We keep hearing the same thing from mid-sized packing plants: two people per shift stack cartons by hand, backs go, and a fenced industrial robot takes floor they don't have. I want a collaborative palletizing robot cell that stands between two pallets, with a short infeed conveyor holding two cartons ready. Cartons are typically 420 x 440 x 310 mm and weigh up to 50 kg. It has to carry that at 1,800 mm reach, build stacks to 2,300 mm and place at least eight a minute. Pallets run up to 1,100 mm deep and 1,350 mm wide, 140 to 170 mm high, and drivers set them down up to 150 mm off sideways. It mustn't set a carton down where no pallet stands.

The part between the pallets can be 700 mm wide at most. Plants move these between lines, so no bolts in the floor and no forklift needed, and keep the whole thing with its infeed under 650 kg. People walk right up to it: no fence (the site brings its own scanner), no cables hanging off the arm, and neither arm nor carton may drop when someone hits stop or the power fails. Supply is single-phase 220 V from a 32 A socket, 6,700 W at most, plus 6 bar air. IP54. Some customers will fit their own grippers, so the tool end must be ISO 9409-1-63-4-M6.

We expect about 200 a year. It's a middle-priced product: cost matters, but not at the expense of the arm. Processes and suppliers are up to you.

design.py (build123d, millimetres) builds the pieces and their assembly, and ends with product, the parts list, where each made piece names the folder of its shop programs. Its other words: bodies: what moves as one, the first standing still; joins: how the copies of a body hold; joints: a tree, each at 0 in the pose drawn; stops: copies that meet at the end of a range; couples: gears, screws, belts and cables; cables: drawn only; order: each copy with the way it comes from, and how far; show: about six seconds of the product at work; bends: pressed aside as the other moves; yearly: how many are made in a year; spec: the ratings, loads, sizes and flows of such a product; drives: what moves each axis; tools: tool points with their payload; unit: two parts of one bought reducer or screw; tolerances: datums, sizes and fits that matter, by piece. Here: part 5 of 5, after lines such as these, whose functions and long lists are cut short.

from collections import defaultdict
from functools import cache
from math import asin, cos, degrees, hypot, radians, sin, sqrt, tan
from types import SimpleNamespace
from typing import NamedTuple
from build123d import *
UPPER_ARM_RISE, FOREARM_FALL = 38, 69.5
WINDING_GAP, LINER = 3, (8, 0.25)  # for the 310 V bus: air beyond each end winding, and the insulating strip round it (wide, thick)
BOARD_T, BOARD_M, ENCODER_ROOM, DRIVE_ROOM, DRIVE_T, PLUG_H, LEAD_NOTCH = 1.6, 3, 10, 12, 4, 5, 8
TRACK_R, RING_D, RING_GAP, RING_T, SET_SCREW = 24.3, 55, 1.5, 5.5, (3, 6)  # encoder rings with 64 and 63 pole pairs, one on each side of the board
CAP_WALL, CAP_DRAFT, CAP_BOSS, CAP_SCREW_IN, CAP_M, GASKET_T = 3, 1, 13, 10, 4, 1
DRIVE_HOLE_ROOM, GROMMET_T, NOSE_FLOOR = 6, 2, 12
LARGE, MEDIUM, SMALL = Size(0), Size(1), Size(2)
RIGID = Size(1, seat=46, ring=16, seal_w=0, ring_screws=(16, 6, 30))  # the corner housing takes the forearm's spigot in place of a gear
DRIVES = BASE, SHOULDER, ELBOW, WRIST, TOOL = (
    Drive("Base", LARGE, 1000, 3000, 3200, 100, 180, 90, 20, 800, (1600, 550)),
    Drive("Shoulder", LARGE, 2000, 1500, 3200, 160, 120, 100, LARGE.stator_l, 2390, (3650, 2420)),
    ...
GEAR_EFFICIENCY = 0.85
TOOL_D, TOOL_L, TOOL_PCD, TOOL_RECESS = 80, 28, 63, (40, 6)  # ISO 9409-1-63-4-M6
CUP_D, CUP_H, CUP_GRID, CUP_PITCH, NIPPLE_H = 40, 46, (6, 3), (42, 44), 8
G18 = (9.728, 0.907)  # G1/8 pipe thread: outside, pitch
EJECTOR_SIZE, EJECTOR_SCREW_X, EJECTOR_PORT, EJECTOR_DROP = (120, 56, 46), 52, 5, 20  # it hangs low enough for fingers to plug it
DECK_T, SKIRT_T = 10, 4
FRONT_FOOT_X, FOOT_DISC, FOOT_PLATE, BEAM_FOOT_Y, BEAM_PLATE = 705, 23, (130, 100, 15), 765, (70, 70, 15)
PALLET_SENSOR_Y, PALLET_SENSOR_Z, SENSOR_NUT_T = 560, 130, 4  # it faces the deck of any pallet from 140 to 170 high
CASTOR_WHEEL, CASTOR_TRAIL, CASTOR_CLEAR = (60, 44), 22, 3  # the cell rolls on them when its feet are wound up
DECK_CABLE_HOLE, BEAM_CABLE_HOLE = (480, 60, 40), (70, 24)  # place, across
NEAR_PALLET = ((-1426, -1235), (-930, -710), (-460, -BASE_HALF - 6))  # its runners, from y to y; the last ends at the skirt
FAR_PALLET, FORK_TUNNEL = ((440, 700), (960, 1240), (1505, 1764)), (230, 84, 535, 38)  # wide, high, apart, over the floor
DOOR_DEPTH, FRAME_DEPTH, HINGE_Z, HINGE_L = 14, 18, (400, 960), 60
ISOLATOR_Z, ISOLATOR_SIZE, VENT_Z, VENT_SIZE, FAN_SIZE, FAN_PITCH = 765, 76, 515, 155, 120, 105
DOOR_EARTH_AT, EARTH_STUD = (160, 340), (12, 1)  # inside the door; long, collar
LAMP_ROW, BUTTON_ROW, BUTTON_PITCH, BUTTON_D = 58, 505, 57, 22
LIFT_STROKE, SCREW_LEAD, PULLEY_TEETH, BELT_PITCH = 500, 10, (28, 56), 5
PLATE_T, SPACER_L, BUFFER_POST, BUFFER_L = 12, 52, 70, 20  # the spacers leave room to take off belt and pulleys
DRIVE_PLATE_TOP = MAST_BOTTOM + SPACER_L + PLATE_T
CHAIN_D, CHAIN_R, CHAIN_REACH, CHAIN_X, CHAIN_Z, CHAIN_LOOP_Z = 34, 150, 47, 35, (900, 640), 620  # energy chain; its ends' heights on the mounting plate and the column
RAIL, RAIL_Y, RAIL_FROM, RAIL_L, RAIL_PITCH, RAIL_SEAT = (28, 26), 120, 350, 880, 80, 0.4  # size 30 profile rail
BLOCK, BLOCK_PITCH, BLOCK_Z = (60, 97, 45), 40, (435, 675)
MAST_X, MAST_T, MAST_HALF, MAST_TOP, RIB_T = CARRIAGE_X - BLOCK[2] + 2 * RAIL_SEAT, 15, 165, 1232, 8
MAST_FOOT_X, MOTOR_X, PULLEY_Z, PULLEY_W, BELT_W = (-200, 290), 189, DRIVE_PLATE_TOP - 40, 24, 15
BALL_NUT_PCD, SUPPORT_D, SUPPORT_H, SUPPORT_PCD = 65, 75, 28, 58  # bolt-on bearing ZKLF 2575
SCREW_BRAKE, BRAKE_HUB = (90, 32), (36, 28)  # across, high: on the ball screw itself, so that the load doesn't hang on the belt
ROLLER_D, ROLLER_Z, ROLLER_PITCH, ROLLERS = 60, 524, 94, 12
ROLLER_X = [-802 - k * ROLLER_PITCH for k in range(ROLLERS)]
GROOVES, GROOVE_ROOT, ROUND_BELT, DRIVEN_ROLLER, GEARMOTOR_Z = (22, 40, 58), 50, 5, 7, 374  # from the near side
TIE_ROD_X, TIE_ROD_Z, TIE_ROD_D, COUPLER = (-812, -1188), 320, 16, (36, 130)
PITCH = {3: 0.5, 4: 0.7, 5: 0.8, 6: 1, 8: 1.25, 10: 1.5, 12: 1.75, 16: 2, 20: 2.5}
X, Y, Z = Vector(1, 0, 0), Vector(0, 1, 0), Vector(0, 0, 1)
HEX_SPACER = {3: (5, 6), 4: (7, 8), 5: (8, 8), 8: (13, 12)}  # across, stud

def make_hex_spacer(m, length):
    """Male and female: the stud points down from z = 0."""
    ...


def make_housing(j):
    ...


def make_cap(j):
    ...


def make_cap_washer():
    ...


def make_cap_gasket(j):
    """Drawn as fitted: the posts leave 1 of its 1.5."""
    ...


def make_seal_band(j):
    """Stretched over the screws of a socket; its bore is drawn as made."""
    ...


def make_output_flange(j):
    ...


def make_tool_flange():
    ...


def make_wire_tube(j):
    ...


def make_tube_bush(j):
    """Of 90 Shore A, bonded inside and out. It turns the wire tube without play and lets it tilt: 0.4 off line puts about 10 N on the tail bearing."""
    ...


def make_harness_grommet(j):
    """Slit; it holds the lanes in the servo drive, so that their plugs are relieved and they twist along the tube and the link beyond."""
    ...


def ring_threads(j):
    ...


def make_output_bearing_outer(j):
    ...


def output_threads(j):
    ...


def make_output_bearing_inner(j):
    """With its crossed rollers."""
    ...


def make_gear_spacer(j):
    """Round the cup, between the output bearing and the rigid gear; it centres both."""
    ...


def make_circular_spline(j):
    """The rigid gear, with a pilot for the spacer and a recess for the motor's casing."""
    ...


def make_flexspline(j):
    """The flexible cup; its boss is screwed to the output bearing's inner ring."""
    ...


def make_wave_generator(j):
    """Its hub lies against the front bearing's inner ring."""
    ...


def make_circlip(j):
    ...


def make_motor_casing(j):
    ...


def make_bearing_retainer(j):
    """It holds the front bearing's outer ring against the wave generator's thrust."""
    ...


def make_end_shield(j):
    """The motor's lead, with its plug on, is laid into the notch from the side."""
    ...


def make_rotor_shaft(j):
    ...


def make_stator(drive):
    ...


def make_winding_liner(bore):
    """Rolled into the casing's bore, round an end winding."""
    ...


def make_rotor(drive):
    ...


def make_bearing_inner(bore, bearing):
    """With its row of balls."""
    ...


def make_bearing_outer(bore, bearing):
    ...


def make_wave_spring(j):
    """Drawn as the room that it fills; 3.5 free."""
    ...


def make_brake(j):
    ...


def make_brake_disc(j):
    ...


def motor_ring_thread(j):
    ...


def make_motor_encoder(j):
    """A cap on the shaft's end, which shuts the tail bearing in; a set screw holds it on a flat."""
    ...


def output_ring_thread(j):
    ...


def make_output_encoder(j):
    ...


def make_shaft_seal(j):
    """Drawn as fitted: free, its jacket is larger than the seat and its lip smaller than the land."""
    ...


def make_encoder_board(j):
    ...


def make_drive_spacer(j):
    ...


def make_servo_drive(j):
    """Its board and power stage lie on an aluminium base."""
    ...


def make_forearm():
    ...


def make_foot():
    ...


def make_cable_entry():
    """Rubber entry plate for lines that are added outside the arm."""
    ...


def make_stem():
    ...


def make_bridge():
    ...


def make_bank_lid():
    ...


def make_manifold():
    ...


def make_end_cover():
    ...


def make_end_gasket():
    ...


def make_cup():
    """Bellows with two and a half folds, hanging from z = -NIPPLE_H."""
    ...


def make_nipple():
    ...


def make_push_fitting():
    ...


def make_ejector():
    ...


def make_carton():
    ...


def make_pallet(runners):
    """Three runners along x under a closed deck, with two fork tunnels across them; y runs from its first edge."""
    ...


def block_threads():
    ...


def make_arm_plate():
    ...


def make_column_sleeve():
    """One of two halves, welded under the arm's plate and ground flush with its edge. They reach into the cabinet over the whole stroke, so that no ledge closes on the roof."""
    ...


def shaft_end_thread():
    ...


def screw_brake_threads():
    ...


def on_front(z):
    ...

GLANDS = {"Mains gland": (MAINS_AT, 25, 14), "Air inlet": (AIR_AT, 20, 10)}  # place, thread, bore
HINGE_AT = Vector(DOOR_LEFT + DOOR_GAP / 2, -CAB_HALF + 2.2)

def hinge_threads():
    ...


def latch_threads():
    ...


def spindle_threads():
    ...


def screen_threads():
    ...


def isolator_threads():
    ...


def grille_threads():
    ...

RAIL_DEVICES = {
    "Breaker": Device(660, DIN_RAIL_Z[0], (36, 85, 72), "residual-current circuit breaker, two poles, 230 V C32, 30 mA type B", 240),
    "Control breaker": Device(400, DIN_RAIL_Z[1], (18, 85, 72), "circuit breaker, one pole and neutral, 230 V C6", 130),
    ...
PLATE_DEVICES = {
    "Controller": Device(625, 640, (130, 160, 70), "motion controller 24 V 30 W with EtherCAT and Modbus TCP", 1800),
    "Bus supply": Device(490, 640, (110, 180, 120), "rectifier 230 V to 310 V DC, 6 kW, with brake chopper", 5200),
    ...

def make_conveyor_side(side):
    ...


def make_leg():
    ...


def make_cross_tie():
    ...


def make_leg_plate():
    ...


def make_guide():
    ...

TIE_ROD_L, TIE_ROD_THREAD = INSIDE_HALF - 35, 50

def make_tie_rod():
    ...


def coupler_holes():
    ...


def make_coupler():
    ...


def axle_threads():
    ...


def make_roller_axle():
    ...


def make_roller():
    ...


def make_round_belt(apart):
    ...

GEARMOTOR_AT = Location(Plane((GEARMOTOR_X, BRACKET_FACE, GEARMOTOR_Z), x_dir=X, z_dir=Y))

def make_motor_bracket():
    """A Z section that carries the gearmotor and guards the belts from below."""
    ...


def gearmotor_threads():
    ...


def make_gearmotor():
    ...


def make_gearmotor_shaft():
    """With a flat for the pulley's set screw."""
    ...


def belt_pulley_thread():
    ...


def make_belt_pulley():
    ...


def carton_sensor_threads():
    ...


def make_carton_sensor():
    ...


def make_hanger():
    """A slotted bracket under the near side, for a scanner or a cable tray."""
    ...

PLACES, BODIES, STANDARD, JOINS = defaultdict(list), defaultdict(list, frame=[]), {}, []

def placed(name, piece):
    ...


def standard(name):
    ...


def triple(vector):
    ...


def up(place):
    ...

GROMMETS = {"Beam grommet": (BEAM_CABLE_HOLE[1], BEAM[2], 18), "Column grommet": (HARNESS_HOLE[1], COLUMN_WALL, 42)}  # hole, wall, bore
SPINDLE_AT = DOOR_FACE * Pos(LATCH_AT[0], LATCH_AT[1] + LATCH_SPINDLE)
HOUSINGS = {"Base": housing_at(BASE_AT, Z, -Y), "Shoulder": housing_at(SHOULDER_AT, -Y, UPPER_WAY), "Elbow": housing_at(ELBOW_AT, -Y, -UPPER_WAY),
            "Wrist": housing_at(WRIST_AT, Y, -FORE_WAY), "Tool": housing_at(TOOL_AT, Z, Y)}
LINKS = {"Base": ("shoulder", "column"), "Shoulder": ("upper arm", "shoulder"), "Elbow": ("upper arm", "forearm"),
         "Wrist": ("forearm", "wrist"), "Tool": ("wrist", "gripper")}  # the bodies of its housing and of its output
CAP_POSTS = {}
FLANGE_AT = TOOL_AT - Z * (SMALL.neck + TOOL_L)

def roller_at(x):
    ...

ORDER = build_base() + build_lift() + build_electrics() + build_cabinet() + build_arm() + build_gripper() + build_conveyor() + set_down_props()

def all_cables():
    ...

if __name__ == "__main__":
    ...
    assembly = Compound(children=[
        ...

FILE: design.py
        *placed("Medium board standoff", make_hex_spacer(BOARD_M, MEDIUM.brake_l + ENCODER_ROOM)),  # Medium board standoff
        *placed("Medium encoder board", make_encoder_board(MEDIUM)),  # Medium encoder board
        *placed("Medium servo drive", make_servo_drive(MEDIUM)),  # Medium servo drive
        *placed("Medium harness grommet", make_harness_grommet(MEDIUM)),  # Medium harness grommet
        *placed("Medium drive spacer", make_drive_spacer(MEDIUM)),  # Medium drive spacer
        *standard("Medium drive screw"),  # Medium drive screw
        *standard("Medium socket screw"),  # Medium socket screw
        *standard("Medium socket dowel"),  # Medium socket dowel
        *placed("Medium seal band", make_seal_band(MEDIUM)),  # Medium seal band
        *placed("Forearm", make_forearm()),  # Forearm
        *standard("Corner O-ring"),  # Corner O-ring
        *standard("Small O-ring"),  # Small O-ring
        *placed("Corner housing", make_housing(RIGID)),  # Corner housing
        *standard("Forearm screw"),  # Forearm screw
        *placed("Wrist wave generator", make_wave_generator(WRIST.size)),  # Wrist wave generator
        *placed("Small motor casing", make_motor_casing(SMALL)),  # Small motor casing
        *placed("Small front liner", make_winding_liner(SMALL.ledge_d)),  # Small front liner
        *placed("Small rear liner", make_winding_liner(SMALL.stator_d)),  # Small rear liner
        *placed("Wrist stator", make_stator(WRIST)),  # Wrist stator
        *placed("Small rotor shaft", make_rotor_shaft(SMALL)),  # Small rotor shaft
        *placed("Wrist rotor", make_rotor(WRIST)),  # Wrist rotor
        *placed("Small brake disc", make_brake_disc(SMALL)),  # Small brake disc
        *placed("Small motor encoder", make_motor_encoder(SMALL)),  # Small motor encoder
        *placed("Small output encoder", make_output_encoder(SMALL)),  # Small output encoder
        *placed("Small wire tube", make_wire_tube(SMALL)),  # Small wire tube
        *placed("Small tube bush", make_tube_bush(SMALL)),  # Small tube bush
        *placed("Wrist circular spline", make_circular_spline(WRIST.size)),  # Wrist circular spline
        *placed("Wrist flexspline", make_flexspline(WRIST.size)),  # Wrist flexspline

        *standard("Small casing screw"),  # Small casing screw
        *placed("Small bearing inner", make_bearing_inner(SMALL.shaft_d, SMALL.bearing)),  # Small bearing inner
        *placed("Small bearing outer", make_bearing_outer(SMALL.shaft_d, SMALL.bearing)),  # Small bearing outer
        *placed("Small tail bearing inner", make_bearing_inner(SMALL.journal_d, SMALL.tail_bearing)),  # Small tail bearing inner
        *placed("Small tail bearing outer", make_bearing_outer(SMALL.journal_d, SMALL.tail_bearing)),  # Small tail bearing outer
        *placed("Small bearing retainer", make_bearing_retainer(SMALL)),  # Small bearing retainer
        *standard("Small retainer screw"),  # Small retainer screw
        *placed("Small circlip", make_circlip(SMALL)),  # Small circlip
        *placed("Small output bearing outer", make_output_bearing_outer(SMALL)),  # Small output bearing outer
        *placed("Small output bearing inner", make_output_bearing_inner(SMALL)),  # Small output bearing inner
        *standard("Small cup screw"),  # Small cup screw
        *placed("Small gear spacer", make_gear_spacer(SMALL)),  # Small gear spacer
        *placed("Small wave spring", make_wave_spring(SMALL)),  # Small wave spring
        *placed("Small end shield", make_end_shield(SMALL)),  # Small end shield
        *standard("Small shield screw"),  # Small shield screw
        *placed("Small brake", make_brake(SMALL)),  # Small brake
        *standard("Small brake screw"),  # Small brake screw
        *placed("Small housing", make_housing(SMALL)),  # Small housing
        *placed("Small shaft seal", make_shaft_seal(SMALL)),  # Small shaft seal
        *placed("Small output flange", make_output_flange(SMALL)),  # Small output flange
        *standard("Small ring screw"),  # Small ring screw
        *standard("Small output screw"),  # Small output screw
        *placed("Small board standoff", make_hex_spacer(BOARD_M, SMALL.brake_l + ENCODER_ROOM)),  # Small board standoff
        *placed("Small encoder board", make_encoder_board(SMALL)),  # Small encoder board
        *placed("Small servo drive", make_servo_drive(SMALL)),  # Small servo drive
        *placed("Small harness grommet", make_harness_grommet(SMALL)),  # Small harness grommet
        *placed("Small drive spacer", make_drive_spacer(SMALL)),  # Small drive spacer
        *standard("Small drive screw"),  # Small drive screw
        *standard("Small socket screw"),  # Small socket screw
        *standard("Small socket dowel"),  # Small socket dowel
        *placed("Small seal band", make_seal_band(SMALL)),  # Small seal band
        *placed("Tool wave generator", make_wave_generator(TOOL.size)),  # Tool wave generator
        *placed("Tool stator", make_stator(TOOL)),  # Tool stator
        *placed("Tool rotor", make_rotor(TOOL)),  # Tool rotor
        *placed("Tool circular spline", make_circular_spline(TOOL.size)),  # Tool circular spline
        *placed("Tool flexspline", make_flexspline(TOOL.size)),  # Tool flexspline
        *placed("Tool flange", make_tool_flange()),  # Tool flange
        *standard("Foot dowel"),  # Foot dowel
        *placed("Foot", make_foot()),  # Foot
        *placed("Cable entry", make_cable_entry()),  # Cable entry
        *placed("Arm plate", make_arm_plate()),  # Arm plate
        *placed("Column sleeve", make_column_sleeve()),  # Column sleeve
        *standard("Foot screw"),  # Foot screw
        *standard("Foot rim screw"),  # Foot rim screw
        *placed("Foot seal band", make_seal_band(LARGE)),  # Foot seal band
        *placed("Large short post", make_hex_spacer(CAP_M, CAP_POSTS["Large short post"])),  # Large short post
        *placed("Large long post", make_hex_spacer(CAP_M, CAP_POSTS["Large long post"])),  # Large long post
        *placed("Large cap gasket", make_cap_gasket(LARGE)),  # Large cap gasket
        *placed("Large cap", make_cap(LARGE)),  # Large cap
        *placed("Cap washer", make_cap_washer()),  # Cap washer
        *standard("Cap screw"),  # Cap screw
        *placed("Medium short post", make_hex_spacer(CAP_M, CAP_POSTS["Medium short post"])),  # Medium short post
        *placed("Medium long post", make_hex_spacer(CAP_M, CAP_POSTS["Medium long post"])),  # Medium long post
        *placed("Medium cap gasket", make_cap_gasket(MEDIUM)),  # Medium cap gasket
        *placed("Medium cap", make_cap(MEDIUM)),  # Medium cap
        *placed("Small short post", make_hex_spacer(CAP_M, CAP_POSTS["Small short post"])),  # Small short post
        *placed("Small long post", make_hex_spacer(CAP_M, CAP_POSTS["Small long post"])),  # Small long post
        *placed("Small cap gasket", make_cap_gasket(SMALL)),  # Small cap gasket
        *placed("Small cap", make_cap(SMALL)),  # Small cap
        *standard("Tool dowel"),  # Tool dowel
        *placed("Stem", make_stem()),  # Stem
        *standard("Stem screw"),  # Stem screw
        *placed("Bridge", make_bridge()),  # Bridge
        *placed("Manifold", make_manifold()),  # Manifold
        *placed("End gasket", make_end_gasket()),  # End gasket
        *placed("End cover", make_end_cover()),  # End cover
        *standard("End cover screw"),  # End cover screw
        *placed("Nipple", make_nipple()),  # Nipple
        *placed("Cup", make_cup()),  # Cup
        *placed("Hose fitting", make_push_fitting()),  # Hose fitting
        *placed("Bank lid", make_bank_lid()),  # Bank lid
        *standard("Bank screw"),  # Bank screw
        *standard("Bridge screw"),  # Bridge screw
        *placed("Ejector spacer", make_hex_spacer(5, EJECTOR_DROP)),  # Ejector spacer
        *placed("Ejector", make_ejector()),  # Ejector
        *standard("Ejector screw"),  # Ejector screw
        *placed("Conveyor near side", make_conveyor_side(-1)),  # Conveyor near side
        *placed("Conveyor far side", make_conveyor_side(1)),  # Conveyor far side
        *placed("Gearmotor shaft", make_gearmotor_shaft()),  # Gearmotor shaft
        *placed("Belt pulley", make_belt_pulley()),  # Belt pulley
        *placed("Gearmotor", make_gearmotor()),  # Gearmotor
        *standard("Gearmotor screw"),  # Gearmotor screw
        *standard("Pulley set screw"),  # Pulley set screw
        *placed("Motor bracket", make_motor_bracket()),  # Motor bracket
        *standard("Bracket screw"),  # Bracket screw
        *standard("Bracket nut"),  # Bracket nut
        *placed("Guide", make_guide()),  # Guide
        *standard("Guide screw"),  # Guide screw
        *placed("Carton sensor", make_carton_sensor()),  # Carton sensor
        *standard("Sensor screw"),  # Sensor screw
        *placed("Hanger", make_hanger()),  # Hanger
        *standard("Hanger screw"),  # Hanger screw
        *standard("Hanger nut"),  # Hanger nut
        *placed("Roller axle", make_roller_axle()),  # Roller axle
        *placed("Roller", make_roller()),  # Roller
        *placed("Roller belt", make_round_belt(ROLLER_PITCH)),  # Roller belt
        *placed("Motor belt", make_round_belt(ROLLER_Z - GEARMOTOR_Z)),  # Motor belt
        *placed("Tie rod", make_tie_rod()),  # Tie rod
        *placed("Coupler", make_coupler()),  # Coupler
        *standard("Axle screw"),  # Axle screw
        *placed("Leg", make_leg()),  # Leg
        *placed("Leg plate", make_leg_plate()),  # Leg plate
        *placed("Cross tie", make_cross_tie()),  # Cross tie
        *standard("Leg screw"),  # Leg screw
        *placed("Near pallet", make_pallet(NEAR_PALLET)),  # Near pallet
        *placed("Far pallet", make_pallet(FAR_PALLET)),  # Far pallet
        *placed("Carton", make_carton()),  # Carton
    ])

WHITE, BLACK, BRIGHT, ALUMINIUM = "#e8eae7 paint", "#303132 paint", "zinc steel", "aluminium"
STEEL, SHEET, CASTING, ALLOY = "mild steel S235", "steel DC01", "aluminium A356", "aluminium 6061-T6"  # the foundry treats the castings to T6 before they are machined


def made(material, finish, *names, **more):
    return {name: {"folder": name.lower().replace(" ", "_"), "material": material, "finish": finish, **more} for name in names}


def female(holes):
    return [{"male": False, "d": h.d, "pitch": h.pitch, "from": triple(h.at), "to": triple(h.at + h.way * h.depth)} for h in holes]


def thread(d, pitch, start, end, male=True):
    return [{"male": male, "d": d, "pitch": pitch, "from": [0, 0, start], "to": [0, 0, end]}]


def bought(what, grams, finish, material="steel", threads=None, **more):
    return {"bought": what, "grams": grams, "finish": finish, "material": material, **({"threads": threads} if threads else {}), **more}


def standard_piece(kind, m, length):
    size = f"{m}x{length}" if kind in ("ISO2338", "ORING") else f"M{m}" + f"x{length}" * bool(length)
    return {"bought": f"{kind} {size}", "finish": "black rubber" if kind == "ORING" else BRIGHT}


def hex_spacer(m, length):
    return bought(f"hexagon spacer M{m} x {length:g}, male and female", round(length * HEX_SPACER[m][0] ** 2 * 0.007, 1), "brass", "brass", thread(m, PITCH[m], 0, -HEX_SPACER[m][1]) + thread(m, PITCH[m], length, length - 2.5 * m, False))


def ball_bearing(name, bore, bearing):
    kind, d, w = bearing
    ring = bought(f"deep-groove ball bearing {kind}-2RS, {bore} x {d} x {w}", {"6810": 26, "6808": 17, "6707": 7, "6706": 4, "6705": 3.5, "6704": 3}[kind], "steel")
    return {f"{name} inner": ring, f"{name} outer": ring}


def size_pieces(j, brake_grams, roller_grams, drive_grams, drive_has):
    """What the joints of one size share."""
    n, safety = j.name, f"permanent-magnet power-off brake {j.brake_d} mm, 24 V {j.brake_watts} W, {j.brake_torque} N m"
    rollers = f"crossed-roller bearing {j.pilot_d} x {j.gear_d} x {j.roller_w} with tapped rings, C {j.roller_kn[0]} kN, C0 {j.roller_kn[1]} kN"
    ring = f"absolute magnetic encoder ring {RING_D} mm, 64 and 63 pole pairs"
    return {**made(CASTING, WHITE, f"{n} housing"), **made("ABS V0", "#232425 plastic", f"{n} cap"),
            **made(ALLOY, ALUMINIUM, f"{n} motor casing", f"{n} end shield", f"{n} gear spacer", f"{n} drive spacer"), **made(STEEL, BRIGHT, f"{n} bearing retainer"),
            **made("aluminium 7075-T6", ALUMINIUM, f"{n} output flange"), **made("alloy steel 42CrMo4", "steel", f"{n} rotor shaft"), **made("stainless steel 304", "stainless steel", f"{n} wire tube"),
            **made("FR4", "green plastic", f"{n} encoder board"), **made("silicone", "#e8eae7 rubber", f"{n} seal band"),
            f"{n} cap gasket": bought("self-adhesive EPDM foam sealing strip 4 x 1.5, from the roll", 2, "black rubber", "foam"),
            **{f"{n} {end} liner": bought(f"aramid insulating paper strip {LINER[0]} x {LINER[1]}, class H, from the roll", 0.6, "#e6dcbe plastic", "aramid paper") for end in ("front", "rear")},
            f"{n} harness grommet": bought(f"slit strain-relief grommet {j.tube_d + DRIVE_HOLE_ROOM} mm for four lines", j.tube_d // 5, "black rubber", "rubber NBR"),
            f"{n} shaft seal": bought(f"rotary shaft seal NBR {j.land_d} x {j.mouth_d} x {j.seal_w}", j.land_d // 4, "black rubber", "rubber NBR"),
            **ball_bearing(f"{n} bearing", j.shaft_d, j.bearing), **ball_bearing(f"{n} tail bearing", j.journal_d, j.tail_bearing),
            f"{n} output bearing outer": bought(rollers, roller_grams[0], "steel", threads=female(ring_threads(j))),
            f"{n} output bearing inner": bought(rollers, roller_grams[1], "steel", threads=female(output_threads(j))),
            f"{n} circlip": bought(f"circlip DIN 471, {j.shaft_d - 2} x {j.circlip[1]}", round(4 * j.circlip[1]), "blackened steel", "spring steel", flexible=True),
            f"{n} wave spring": bought(f"wave spring washer for a {j.bearing_d} mm bearing, 3.5 free", 3, "blackened steel", "spring steel"),
            f"{n} brake": bought(safety, brake_grams[0], "blackened steel"), f"{n} brake disc": bought(safety, brake_grams[1], "steel"),
            f"{n} motor encoder": bought(f"{ring}, on a cap for a {j.shaft_d - 2} mm shaft", 35, "dark grey paint", "aluminium", female(motor_ring_thread(j))),
            f"{n} output encoder": bought(f"{ring}, on a hub of {j.journal_d} bore", 30, "dark grey paint", "aluminium", female(output_ring_thread(j))),
            f"{n} servo drive": bought(f"hollow-shaft servo drive {j.casing_d} mm on an aluminium base, 310 V DC bus, 24 V logic, EtherCAT, two-channel safe torque off, safe brake control, safely limited speed over EtherCAT (FSoE), {drive_has}",
                                       drive_grams, "green plastic", "aluminium"),
            f"{n} board standoff": hex_spacer(BOARD_M, j.brake_l + ENCODER_ROOM)}


def drive_pieces(drive):
    j, n = drive.size, drive.name
    reducer = f"strain wave reducer set, high torque, size {j.gear_size}, {drive.ratio}:1"
    motor = f"frameless servo motor {j.stator_d} mm, 220 V {drive.watts} W at {drive.rpm} rpm, {motor_torque(drive):.1f} N m, {drive.top_rpm} rpm at most"
    spline, cup, wave = {58: (2400, 800, 1500), 40: (1050, 280, 520), 25: (620, 80, 150)}[j.gear_size]
    return {f"{n} circular spline": bought(reducer, spline, "steel"), f"{n} flexspline": bought(reducer, cup, "steel"), f"{n} wave generator": bought(reducer, wave, "blackened steel"),
            f"{n} stator": bought(motor, drive.grams[0], "copper"), f"{n} rotor": bought(motor, drive.grams[1], "dark grey paint")}


def motor_torque(drive):
    return drive.watts / radians(6 * drive.rpm)


def button(what, finish):
    return bought(what, 45, finish, "PA6", thread(BUTTON_D, 1, 0, -14))


GUIDEWAY, BALL_SCREW, SUPPORT = "linear guideway, size 30: rail 880 with two blocks", f"ball screw 32 x {SCREW_LEAD} with flanged nut", f"bolt-on angular-contact ball bearing ZKLF 2575-2RS, 25 x {SUPPORT_D} x {SUPPORT_H}"
LIFT_MOTOR, GEARMOTOR = "servo motor 80 mm, 220 V 1000 W, 3000 rpm, with brake and absolute encoder", "brushless geared motor 24 V 90 W, 150 rpm, with speed controller and two sensor inputs"
SCREEN, ISOLATOR, HINGE = "15-inch capacitive touch panel 24 V 25 W", "load isolator 230 V 40 A, door-mounted", "concealed lift-off cabinet hinge"
ISOLATOR_FRONT = "lockable rotary switch handle with detents, on a front plate with brass inserts"
CASTOR, LIFT_BRAKE = f"low swivel castor {CASTOR_WHEEL[0]} mm with total lock, M20 stem, 250 kg", f"spring-applied power-off brake {SCREW_BRAKE[0]} mm, 24 V 12 W, 8 N m"  # the laden column turns the screw with 2.8 N m
LATCH, ROLLER = "flush cabinet cam latch with an O-ring on its spindle, IP54", f"conveyor roller {ROLLER_D} x 660 with three grooves"

PIECES = {
    **made(STEEL, BLACK, "Deck", "Sill", "Cross tube", "Keel", "Skirt", "Front plate", "Beam", "Beam foot plate", "Pallet stop", "Castor bracket", "Arm plate"),
    "Castor pad": {"folder": "beam_foot_plate", "material": STEEL, "finish": BLACK},
    **made(STEEL, "#d8d8d8 paint", "Foot plate"),
    **made(STEEL, "#6b7075 paint", "Mast foot", "Mast plate", "Mast rib"),
    **made(STEEL, BRIGHT, "Stop block", "Tension block", "Drive plate", "Plate spacer", "Mounting plate"),
    **made(STEEL, WHITE, "Column", "Column head", "Nut plate", "Carriage", "Screw guard", "Conveyor near side", "Conveyor far side", "Motor bracket", "Guide", "Hanger", "Leg", "Leg plate", "Cross tie"),
    **made(SHEET, "#eeeeee paint", "Door side", "Far side", "Cabinet front", "Cabinet back", "Cabinet top", "Door", "Door frame", "Hatch"),
    **made("free-cutting steel 11SMnPb30", BRIGHT, "Tie rod", threads=thread(TIE_ROD_D, PITCH[TIE_ROD_D], TIE_ROD_L, TIE_ROD_L - TIE_ROD_THREAD)),
    **made(STEEL, BRIGHT, "Coupler", threads=female(coupler_holes())), **made(STEEL, "#eeeeee paint", "Floor bar", "Panel stay"),
    **made("rubber NBR", "black rubber", "Column wiper", "End gasket"),
    **made(CASTING, WHITE, "Corner housing", "Upper arm", "Forearm"), **made(CASTING, "#232425 paint", "Foot"),
    **made("aluminium 7075-T6", "#232425 anodised aluminium", "Tool flange"),
    **made(ALLOY, ALUMINIUM, "Stem"), **made(ALLOY, "#303132 anodised aluminium", "Bridge", "Bank lid", "End cover"), **made("aluminium 6063-T6", ALUMINIUM, "Manifold"),
    "Foot seal band": {"folder": "large_seal_band", "material": "silicone", "finish": "#232425 rubber"},
    **size_pieces(LARGE, (850, 120), (1800, 2250), 380, "25 A peak"),
    **size_pieces(MEDIUM, (450, 60), (660, 700), 210, "14 A peak, a 6 A fuse in the bus to the next joint"),
    **size_pieces(SMALL, (190, 20), (400, 390), 110, "7 A peak, two 24 V outputs and one input for the tool"),
    **made("rubber NBR", "black rubber", "Large tube bush", "Medium tube bush", "Small tube bush"), **made(SHEET, BLACK, "Column sleeve"),
    **{name: piece for drive in DRIVES for name, piece in drive_pieces(drive).items()},
    **{name: hex_spacer(CAP_M, length) for name, length in CAP_POSTS.items()},
    **{name: standard_piece(*size) for name, size in STANDARD.items()},  # screws, nuts and dowels are set with locking compound, which is no piece
    **{name: bought(device.bought, device.grams, "#b9bcbf plastic", "PC-ABS V0") for name, device in RAIL_DEVICES.items()},
    **{name: bought(device.bought, device.grams, ALUMINIUM, "aluminium") for name, device in PLATE_DEVICES.items()},
    "Levelling foot": bought("levelling foot 106 mm, M20", 1100, "#d8d8d8 paint", threads=thread(20, 2.5, FOOT_DISC, 110)),
    "Castor swivel": bought(CASTOR, 200, BRIGHT, threads=thread(20, 2.5, 0, BEAM_PLATE[2] - 1)), "Castor": bought(CASTOR, 550, BRIGHT),
    "Beam plug": bought("ribbed plug for tube 180 x 100", 90, "#303132 plastic", "HDPE"),
    "Pallet sensor": bought("photoelectric sensor M18, 24 V", 60, "nickel", "brass", thread(18, 1, 0, -50)),
    "Limit switch": bought("inductive safety limit switch M12, 24 V, two outputs, PL d", 30, "nickel", "brass", thread(12, 1, 0, -30)),
    "Pallet sensor nut": bought("sensor lock nut M18 x 1", 7, "nickel", "brass", thread(18, 1, 0, SENSOR_NUT_T, False)),
    "Limit switch nut": bought("sensor lock nut M12 x 1", 4, "nickel", "brass", thread(12, 1, 0, SENSOR_NUT_T, False)),
    "Rail": bought(GUIDEWAY, 3900, "steel"), "Rail block": bought(GUIDEWAY, 880, "steel", threads=female(block_threads())),
    "Ball screw": bought(BALL_SCREW, 4100, "steel", threads=thread(25, 1.5, PULLEY_Z + PULLEY_W, DRIVE_PLATE_TOP) + female(shaft_end_thread())), "Ball nut": bought(BALL_SCREW, 1100, "steel"),
    "Support bearing outer": bought(SUPPORT, 560, "steel"), "Support bearing inner": bought(SUPPORT, 160, "steel"),
    "Screw lock nut": bought("precision lock nut M25 x 1.5", 70, "blackened steel", threads=thread(25, 1.5, 0, 14, False)),
    "Buffer": bought(f"polyurethane buffer 30 x {BUFFER_L}, 95 Shore A, 2.3 kN/mm, M8 stud", 30, "black rubber", "TPU", thread(8, 1.25, 0, -10)), "Buffer post": hex_spacer(8, BUFFER_POST),
    **{name: bought(f"rubber grommet for a {hole} mm hole in a {t} mm wall", hole // 3, "black rubber", "rubber EPDM") for name, (hole, t, _) in GROMMETS.items()},
    "Deck grommet": bought(f"slit sealing grommet for three cables, IP54, for a {DECK_CABLE_HOLE[2]} mm hole in a {DECK_T} mm wall", 20, "black rubber", "rubber EPDM"),
    "Lift motor": bought(LIFT_MOTOR, 3600, "black paint", "aluminium"), "Lift motor shaft": bought(LIFT_MOTOR, 550, "steel", threads=female(shaft_end_thread())),
    "End washer": bought("shaft end washer 28 x 6.6 x 3", 14, BRIGHT), "Slot washer": bought("hardened clamping washer DIN 6340, 6.4 x 17 x 3", 5, "blackened steel"),
    "Screw pulley": bought(f"timing pulley HTD 5M, {PULLEY_TEETH[1]} teeth", 300, ALUMINIUM, "aluminium"), "Motor pulley": bought(f"timing pulley HTD 5M, {PULLEY_TEETH[0]} teeth", 75, ALUMINIUM, "aluminium"),
    "Screw brake": bought(LIFT_BRAKE, 1050, "blackened steel", threads=female(screw_brake_threads())), "Screw brake disc": bought(LIFT_BRAKE, 220, "steel"),
    "Brake key": bought("parallel key DIN 6885 8 x 7 x 20", 9, "steel"), "Ejector spacer": hex_spacer(5, EJECTOR_DROP),
    "Hatch gasket": bought("self-adhesive EPDM foam sealing strip 19 x 3, from the roll", 20, "black rubber", "foam"),
    "Key": bought("parallel key DIN 6885 6 x 6 x 20", 6, "steel"), "Lift belt": bought("timing belt HTD 590-5M-15", 35, "black rubber", "rubber CR"),
    "Mounting rail": bought("top-hat rail EN 60715 35 x 7.5", 110, BRIGHT), "Wiring duct": bought("slotted wiring duct 30 x 45", 90, "grey plastic", "PVC"),
    "Earth stud": bought(f"weld stud M6 x {EARTH_STUD[0]}", 3, "copper", threads=thread(6, 1, *EARTH_STUD[::-1])),
    "Chain bracket": bought(f"end bracket with strain relief for a round energy chain {CHAIN_D} mm", 25, "black plastic", "PA6"),
    "Door gasket": bought("self-adhesive hollow EPDM foam sealing profile 14 x 26, 15 N a metre at 30%, from the roll", 100, "black rubber", "foam"),
    "Hinge leaf": bought(HINGE, 20, BRIGHT, threads=female(hinge_threads())), "Hinge wing": bought(HINGE, 5, "steel"),
    "Latch": bought(LATCH, 160, "#7d7f80 paint", "zinc", female(latch_threads())), "Latch spindle": bought(LATCH, 20, "#7d7f80 paint", "zinc", female(spindle_threads())),
    "Latch tongue": bought("cam tongue 34 mm, square hole 8", 15, BRIGHT), "Latch strap": bought("clamping strap for a flush cam latch", 25, BRIGHT),
    "Screen": bought(SCREEN, 3400, "#eeeeee plastic", "PC-ABS V0", female(screen_threads())), "Screen glass": bought(SCREEN, 400, "#1f6592 paint", "glass"),
    "Screen tape": bought(SCREEN, 3, "black rubber", "foam"),
    "Signal lamp": button("signal lamp with dome 22 mm, 24 V", "white plastic"), "Push button": button("push button 22 mm, 24 V", "white plastic"),
    "Mode button": button("selector button 22 mm, 24 V", "black plastic"), "Stop button": button("emergency stop button 22 mm, two break contacts, 24 V", "#c0281e plastic"),
    "Button nut": bought("panel nut M22 x 1", 3, "black plastic", "PA6", thread(BUTTON_D, 1, 0, 6, False)),
    "Isolator face": bought(ISOLATOR_FRONT, 60, "#e2e2e2 plastic", "PC V0", female(isolator_threads())), "Isolator handle": bought(ISOLATOR_FRONT, 25, "#c0281e plastic", "PC V0"),
    "Isolator": bought(ISOLATOR, 200, "grey plastic", "PA6-GF30 V0"),
    "Grille": bought("louvred grille 155 mm with filter mat, IP54", 130, "#e2e2e2 plastic", "ABS V0", female(grille_threads())), "Fan": bought("fan 120 x 25, 24 V 6 W", 180, "black plastic", "PBT-GF30 V0"),
    **{name: bought(f"bulkhead union M{d} for 10 mm air tube" if name == "Air inlet" else f"cable gland M{d}", 30, "grey plastic", "PA6", thread(d, 1.5, 0, -12)) for name, (_, d, _) in GLANDS.items()},
    **{name + " nut": bought(f"lock nut M{d} x 1.5", 5, "grey plastic", "PA6", thread(d, 1.5, 0, 6, False)) for name, (_, d, _) in GLANDS.items()},
    "Mains plug": bought("mains plug IEC 60309, 230 V 32 A, 2P+E", 190, "#1f58d0 plastic", "PA6"),
    "Cable entry": bought("rubber cable entry plate 70 x 28", 20, "#0c0c0c rubber", "rubber EPDM"),
    "Cap washer": bought("bonded sealing washer 4.5 x 7 x 1, steel and NBR", 0.2, BRIGHT),
    "Cup": bought(f"bellows suction cup {CUP_D} mm, silicone", 14, "#1f58d0 rubber", "silicone"),
    "Nipple": bought("suction cup nipple G1/8 with retaining bead and flow restrictor", 5, "#232425 anodised aluminium", "aluminium", thread(*G18, 0, 7)),
    "Hose fitting": bought("push-in fitting G1/8 for 8 mm tube", 12, "nickel", "brass", thread(*G18, 0, -6)),
    "Ejector": bought("compact multi-stage ejector with normally open 24 V suction valve, blow-off valve, non-return valve, filter and vacuum switch", 520, "#303132 plastic", "aluminium"),
    "Roller": bought(ROLLER, 1550, "chrome"), "Roller axle": bought(ROLLER, 600, "steel", threads=female(axle_threads())),
    "Roller belt": bought("round belt PU 5 x 340", 8, "green rubber", "TPU"), "Motor belt": bought("round belt PU 5 x 440", 11, "green rubber", "TPU"),
    "Gearmotor": bought(GEARMOTOR, 2600, "grey paint", "aluminium", female(gearmotor_threads())), "Gearmotor shaft": bought(GEARMOTOR, 65, "steel"),
    "Belt pulley": bought("round-belt pulley 60 mm, bore 12", 100, ALUMINIUM, "aluminium", female(belt_pulley_thread())),
    "Carton sensor": bought("photoelectric sensor 24 V, block type", 35, "#e8eae7 plastic", "ABS", female(carton_sensor_threads())),
    "Near pallet": bought("plastic pallet", 14000, "#444646 plastic", "HDPE", prop=True), "Far pallet": bought("plastic pallet, wide", 16000, "#444646 plastic", "HDPE", prop=True),
    "Carton": bought("carton 420 x 440 x 310", 700, "#cdb289 paint", "card", prop=True),
}

# Ranges are measured from the pose as drawn. No joint has a stop of its own, and its brake holds it anywhere, so each range is a whole turn: +-180 about straight on (elbow, wrist),
# and for the shoulder from 110 beyond upright, flipped over the top and above the cabinet's front; the lowest far carton needs 102. The other way, conveyor and cabinet end its swing sooner.
# Within them, zones set in the controller keep the arm off the cabinet, the gripper off the forearm, and the shoulder's cap off a stack above its own height:
# there the arm works flipped over the top. With a carton the controller holds the base to 100 degrees a second, since the cell stands unbolted and would rock from 130 with the lift down
# and from 110 with it up; how much slower it must turn, with its brake closing in mid-swing, is still to be worked out.
DRAWN = {"Base": 0, "Shoulder": 90 - UPPER_ARM_RISE, "Elbow": UPPER_ARM_RISE + FOREARM_FALL, "Wrist": FOREARM_FALL - 90, "Tool": 0}
FLIPPED = 110


def hinge(name, on_body, moves, at, axis, **more):
    return {"name": name, "type": "hinge", "on": on_body, "moves": moves, "at": triple(at), "axis": triple(axis), **more}


def arm_axis(drive):
    """Its joint and its rotor's, the couple between them, and its drive. The first two housings turn about their own outputs."""
    name, (body, driven), at, riding = drive.name.lower(), LINKS[drive.name], HOUSINGS[drive.name], drive.size is LARGE
    start = -(FLIPPED if drive is SHOULDER else 180) - DRAWN[drive.name]
    joints = [hinge(name, *((driven, body) if riding else (body, driven)), at.position, up(at), range=[start, start + 360]),
              hinge(f"{name} rotor", body, f"{name} rotor", at.position, up(at))]
    couple = {"follows": f"{name} rotor", "drive": name, "ratio": drive.ratio * (1 if riding else -1), "between": [f"{drive.name} wave generator-1", f"{drive.name} flexspline-1"], "unit": True}
    rated = round(motor_torque(drive) * drive.ratio * GEAR_EFFICIENCY)
    return joints, couple, {"joint": name, "by": [f"{drive.name} stator-1", f"{drive.name} rotor-1"], "rated": rated, "peak": drive.peak, "speed": drive.speed, "brake": True}


AXES = [arm_axis(drive) for drive in DRIVES]


def roller_couple(k):
    """Each roller is turned by its neighbour on the motor's side."""
    if k == DRIVEN_ROLLER:
        return {"follows": f"roller {k + 1}", "drive": "conveyor", "between": [f"Roller-{k + 1}", "Belt pulley-1"], "belt": "Motor belt-1"}
    other = k + 1 if k < DRIVEN_ROLLER else k - 1
    return {"follows": f"roller {k + 1}", "drive": f"roller {other + 1}", "between": [f"Roller-{k + 1}", f"Roller-{other + 1}"], "belt": f"Roller belt-{min(k, other) + 1}"}


product = {
    "name": "Collaborative palletizing cell",
    "yearly": 200,
    "pieces": {name: PIECES[name] for name in PLACES},
    "bodies": dict(BODIES),
    "joins": JOINS,
    "joints": [
        {"name": "lift", "type": "slide", "on": "frame", "moves": "column", "at": [MAST_X, RAIL_Y, BLOCK_Z[0]], "axis": [0, 0, 1], "range": [0, LIFT_STROKE]},
        hinge("lift screw", "frame", "lift screw", Z * DRIVE_PLATE_TOP, Z),
        hinge("lift motor", "frame", "lift motor", Vector(MOTOR_X, 0, DRIVE_PLATE_TOP), Z),
        *[joint for joints, _, _ in AXES for joint in joints],
        hinge("isolator", "frame", "isolator", on_front(ISOLATOR_Z).position, X, range=[0, 90], holds_by=["Isolator handle-1", "Isolator face-1"]),
        hinge("latch", "door", "latch", SPINDLE_AT.position, -Y, range=[-90, 0], holds_by=["Latch spindle-1", "Latch-1"]),
        hinge("door", "frame", "door", HINGE_AT + Z * HINGE_Z[0], -Z, range=[0, 120], after={"latch": -90}, holds_by="hand"),
        *[hinge(f"castor {k + 1}", "frame", f"castor {k + 1}", at.position, Z) for k, at in enumerate(PLACES["Castor"])],
        hinge("conveyor", "frame", "conveyor motor", GEARMOTOR_AT.position, Y),
        *[hinge(f"roller {k + 1}", "frame", f"roller {k + 1}", roller_at(x).position, Y) for k, x in enumerate(ROLLER_X)],
    ],
    "stops": [{"joint": "lift", "at": 0, "between": ["Nut plate-1", "Buffer-2"]}, {"joint": "lift", "at": LIFT_STROKE, "between": ["Buffer-1", "Stop block-1"]},
              {"joint": "door", "at": 0, "between": ["Door-1", "Door gasket-1"]}],
    "couples": [
        {"follows": "lift screw", "drive": "lift", "ratio": -360 / SCREW_LEAD, "between": ["Ball screw-1", "Ball nut-1"], "unit": True},
        {"follows": "lift motor", "drive": "lift screw", "between": ["Motor pulley-1", "Screw pulley-1"], "belt": "Lift belt-1"},
        *[couple for _, couple, _ in AXES],
        *[roller_couple(k) for k in sorted(range(ROLLERS), key=lambda k: abs(k - DRIVEN_ROLLER))],
    ],
    "drives": [
        {"joint": "lift", "by": ["Lift motor-1", "Lift motor shaft-1"], "rated": 3400, "peak": 9000, "speed": 210, "brake": True},
        *[drive for _, _, drive in AXES],
        {"joint": "conveyor", "by": ["Gearmotor-1", "Gearmotor shaft-1"], "rated": 4.5, "peak": 9, "speed": 900},
    ],
    "tools": [{"on": "Tool flange-1", "at": triple(FLANGE_AT), "payload_kg": 50}],

    # 220 V AC, 30 A: plug, gland, isolator, C32 residual-current breaker; from there through the C6 breaker the control supply, and through both contactors the bus supply.
    # Earth (green): from the gland to the cabinet's own screw, on to the terminal strip, and from there to the door's stud. Mounting plate, base, lift motor
    #   and the arm's housings get theirs through the strip's rail and a core of each power cable, which is not drawn apart
    # 310 V DC, 19 A, from the bus supply: the braking resistor, and through the bus fuses (orange) the lift drive (6 A, 0.75 mm2) and the arm (16 A, 1.5 mm2) from joint to joint;
    #   the elbow's drive fuses the thinner cable to the wrist (6 A, 0.5 mm2). Each drive feeds its stator (black).
    # 24 V DC, 20 A, from the control supply through the fused terminal strip: controller, screen, signal module, safety relay, fan, pressure switch and sensors,
    #   and on cores of their own in the control lane (yellow, 0.5 mm2, 1.3 A) the five servo drives' logic. The green lane carries EtherCAT only.
    # 24 V DC, switched by the output relay: the arm's brakes (2.9 A) and both channels of safe torque off, on the control lane's other cores; the lift drive's
    #   safe torque off and its two brakes (1 A); the conveyor's gearmotor (4 A).
    # Each servo drive works its brake (red) through two monitored switches, and gives 5 V to its encoder board (grey), which reads both rings.
    #   The tool's drive switches the ejector's suction and blow-off valves and reads its vacuum switch, through the last run of the control lane.
    # The lift drive feeds the lift motor with its brake (orange) and the screw's brake (red), and reads the encoder (green); a lag behind the limit switches or a loss of load,
    #   as from a broken belt, closes both brakes. Buttons, lamps and pallet sensors go to the signal module, the carton sensors (white) through the gearmotor's controller.
    # The stop button (yellow, two channels), the limit switches and the site's scanner go to the safety relay. On a stop it has the drives ramp down at once, and after 0.5 s
    #   drops both contactors and the output relay: motors, brakes and conveyor lose their supply whatever the software does, and the vacuum stays on.
    #   While the scanner sees anyone, it calls up safely limited speed in every drive; past a limit switch of the lift it takes that for a stop.
    # Air, 6 bar (blue): inlet, air unit, through the arm to the ejector; vacuum from there to both banks.
    "bends": [["Column wiper-1", "Column sleeve-1"], ["Column wiper-1", "Column sleeve-2"]],
    "cables": all_cables(),
    "order": ORDER,
    "tolerances": {"together": [  # each socket with its spigot seated in it, while both are empty
        ["Foot", "Large output flange"], ["Large housing", "Large output flange"], ["Large housing", "Upper arm"], ["Medium housing", "Upper arm"],
        ["Corner housing", "Medium output flange"], ["Small housing", "Forearm"], ["Small housing", "Small output flange"]]},
    "show": [
        {"move": {"lift": 300, "conveyor": 720}, "seconds": 1.4},
        {"move": {"base": 90, "tool": -90}, "seconds": 1.1},
        {"move": {"lift": 0, "shoulder": 29.5, "elbow": -15.5, "wrist": 14}, "seconds": 1.5},
        {"move": {"lift": 200, "shoulder": 0, "elbow": 0, "wrist": 0}, "seconds": 1.1},
        {"move": {"lift": 0, "base": 0, "tool": 0}, "seconds": 1.1},
    ],
    "spec": {"grams": 566000, "volts": 220, "watts": 6700, "ip": 54, "mates": [["Tool flange-1", f"PCD {TOOL_PCD}"]]},
}
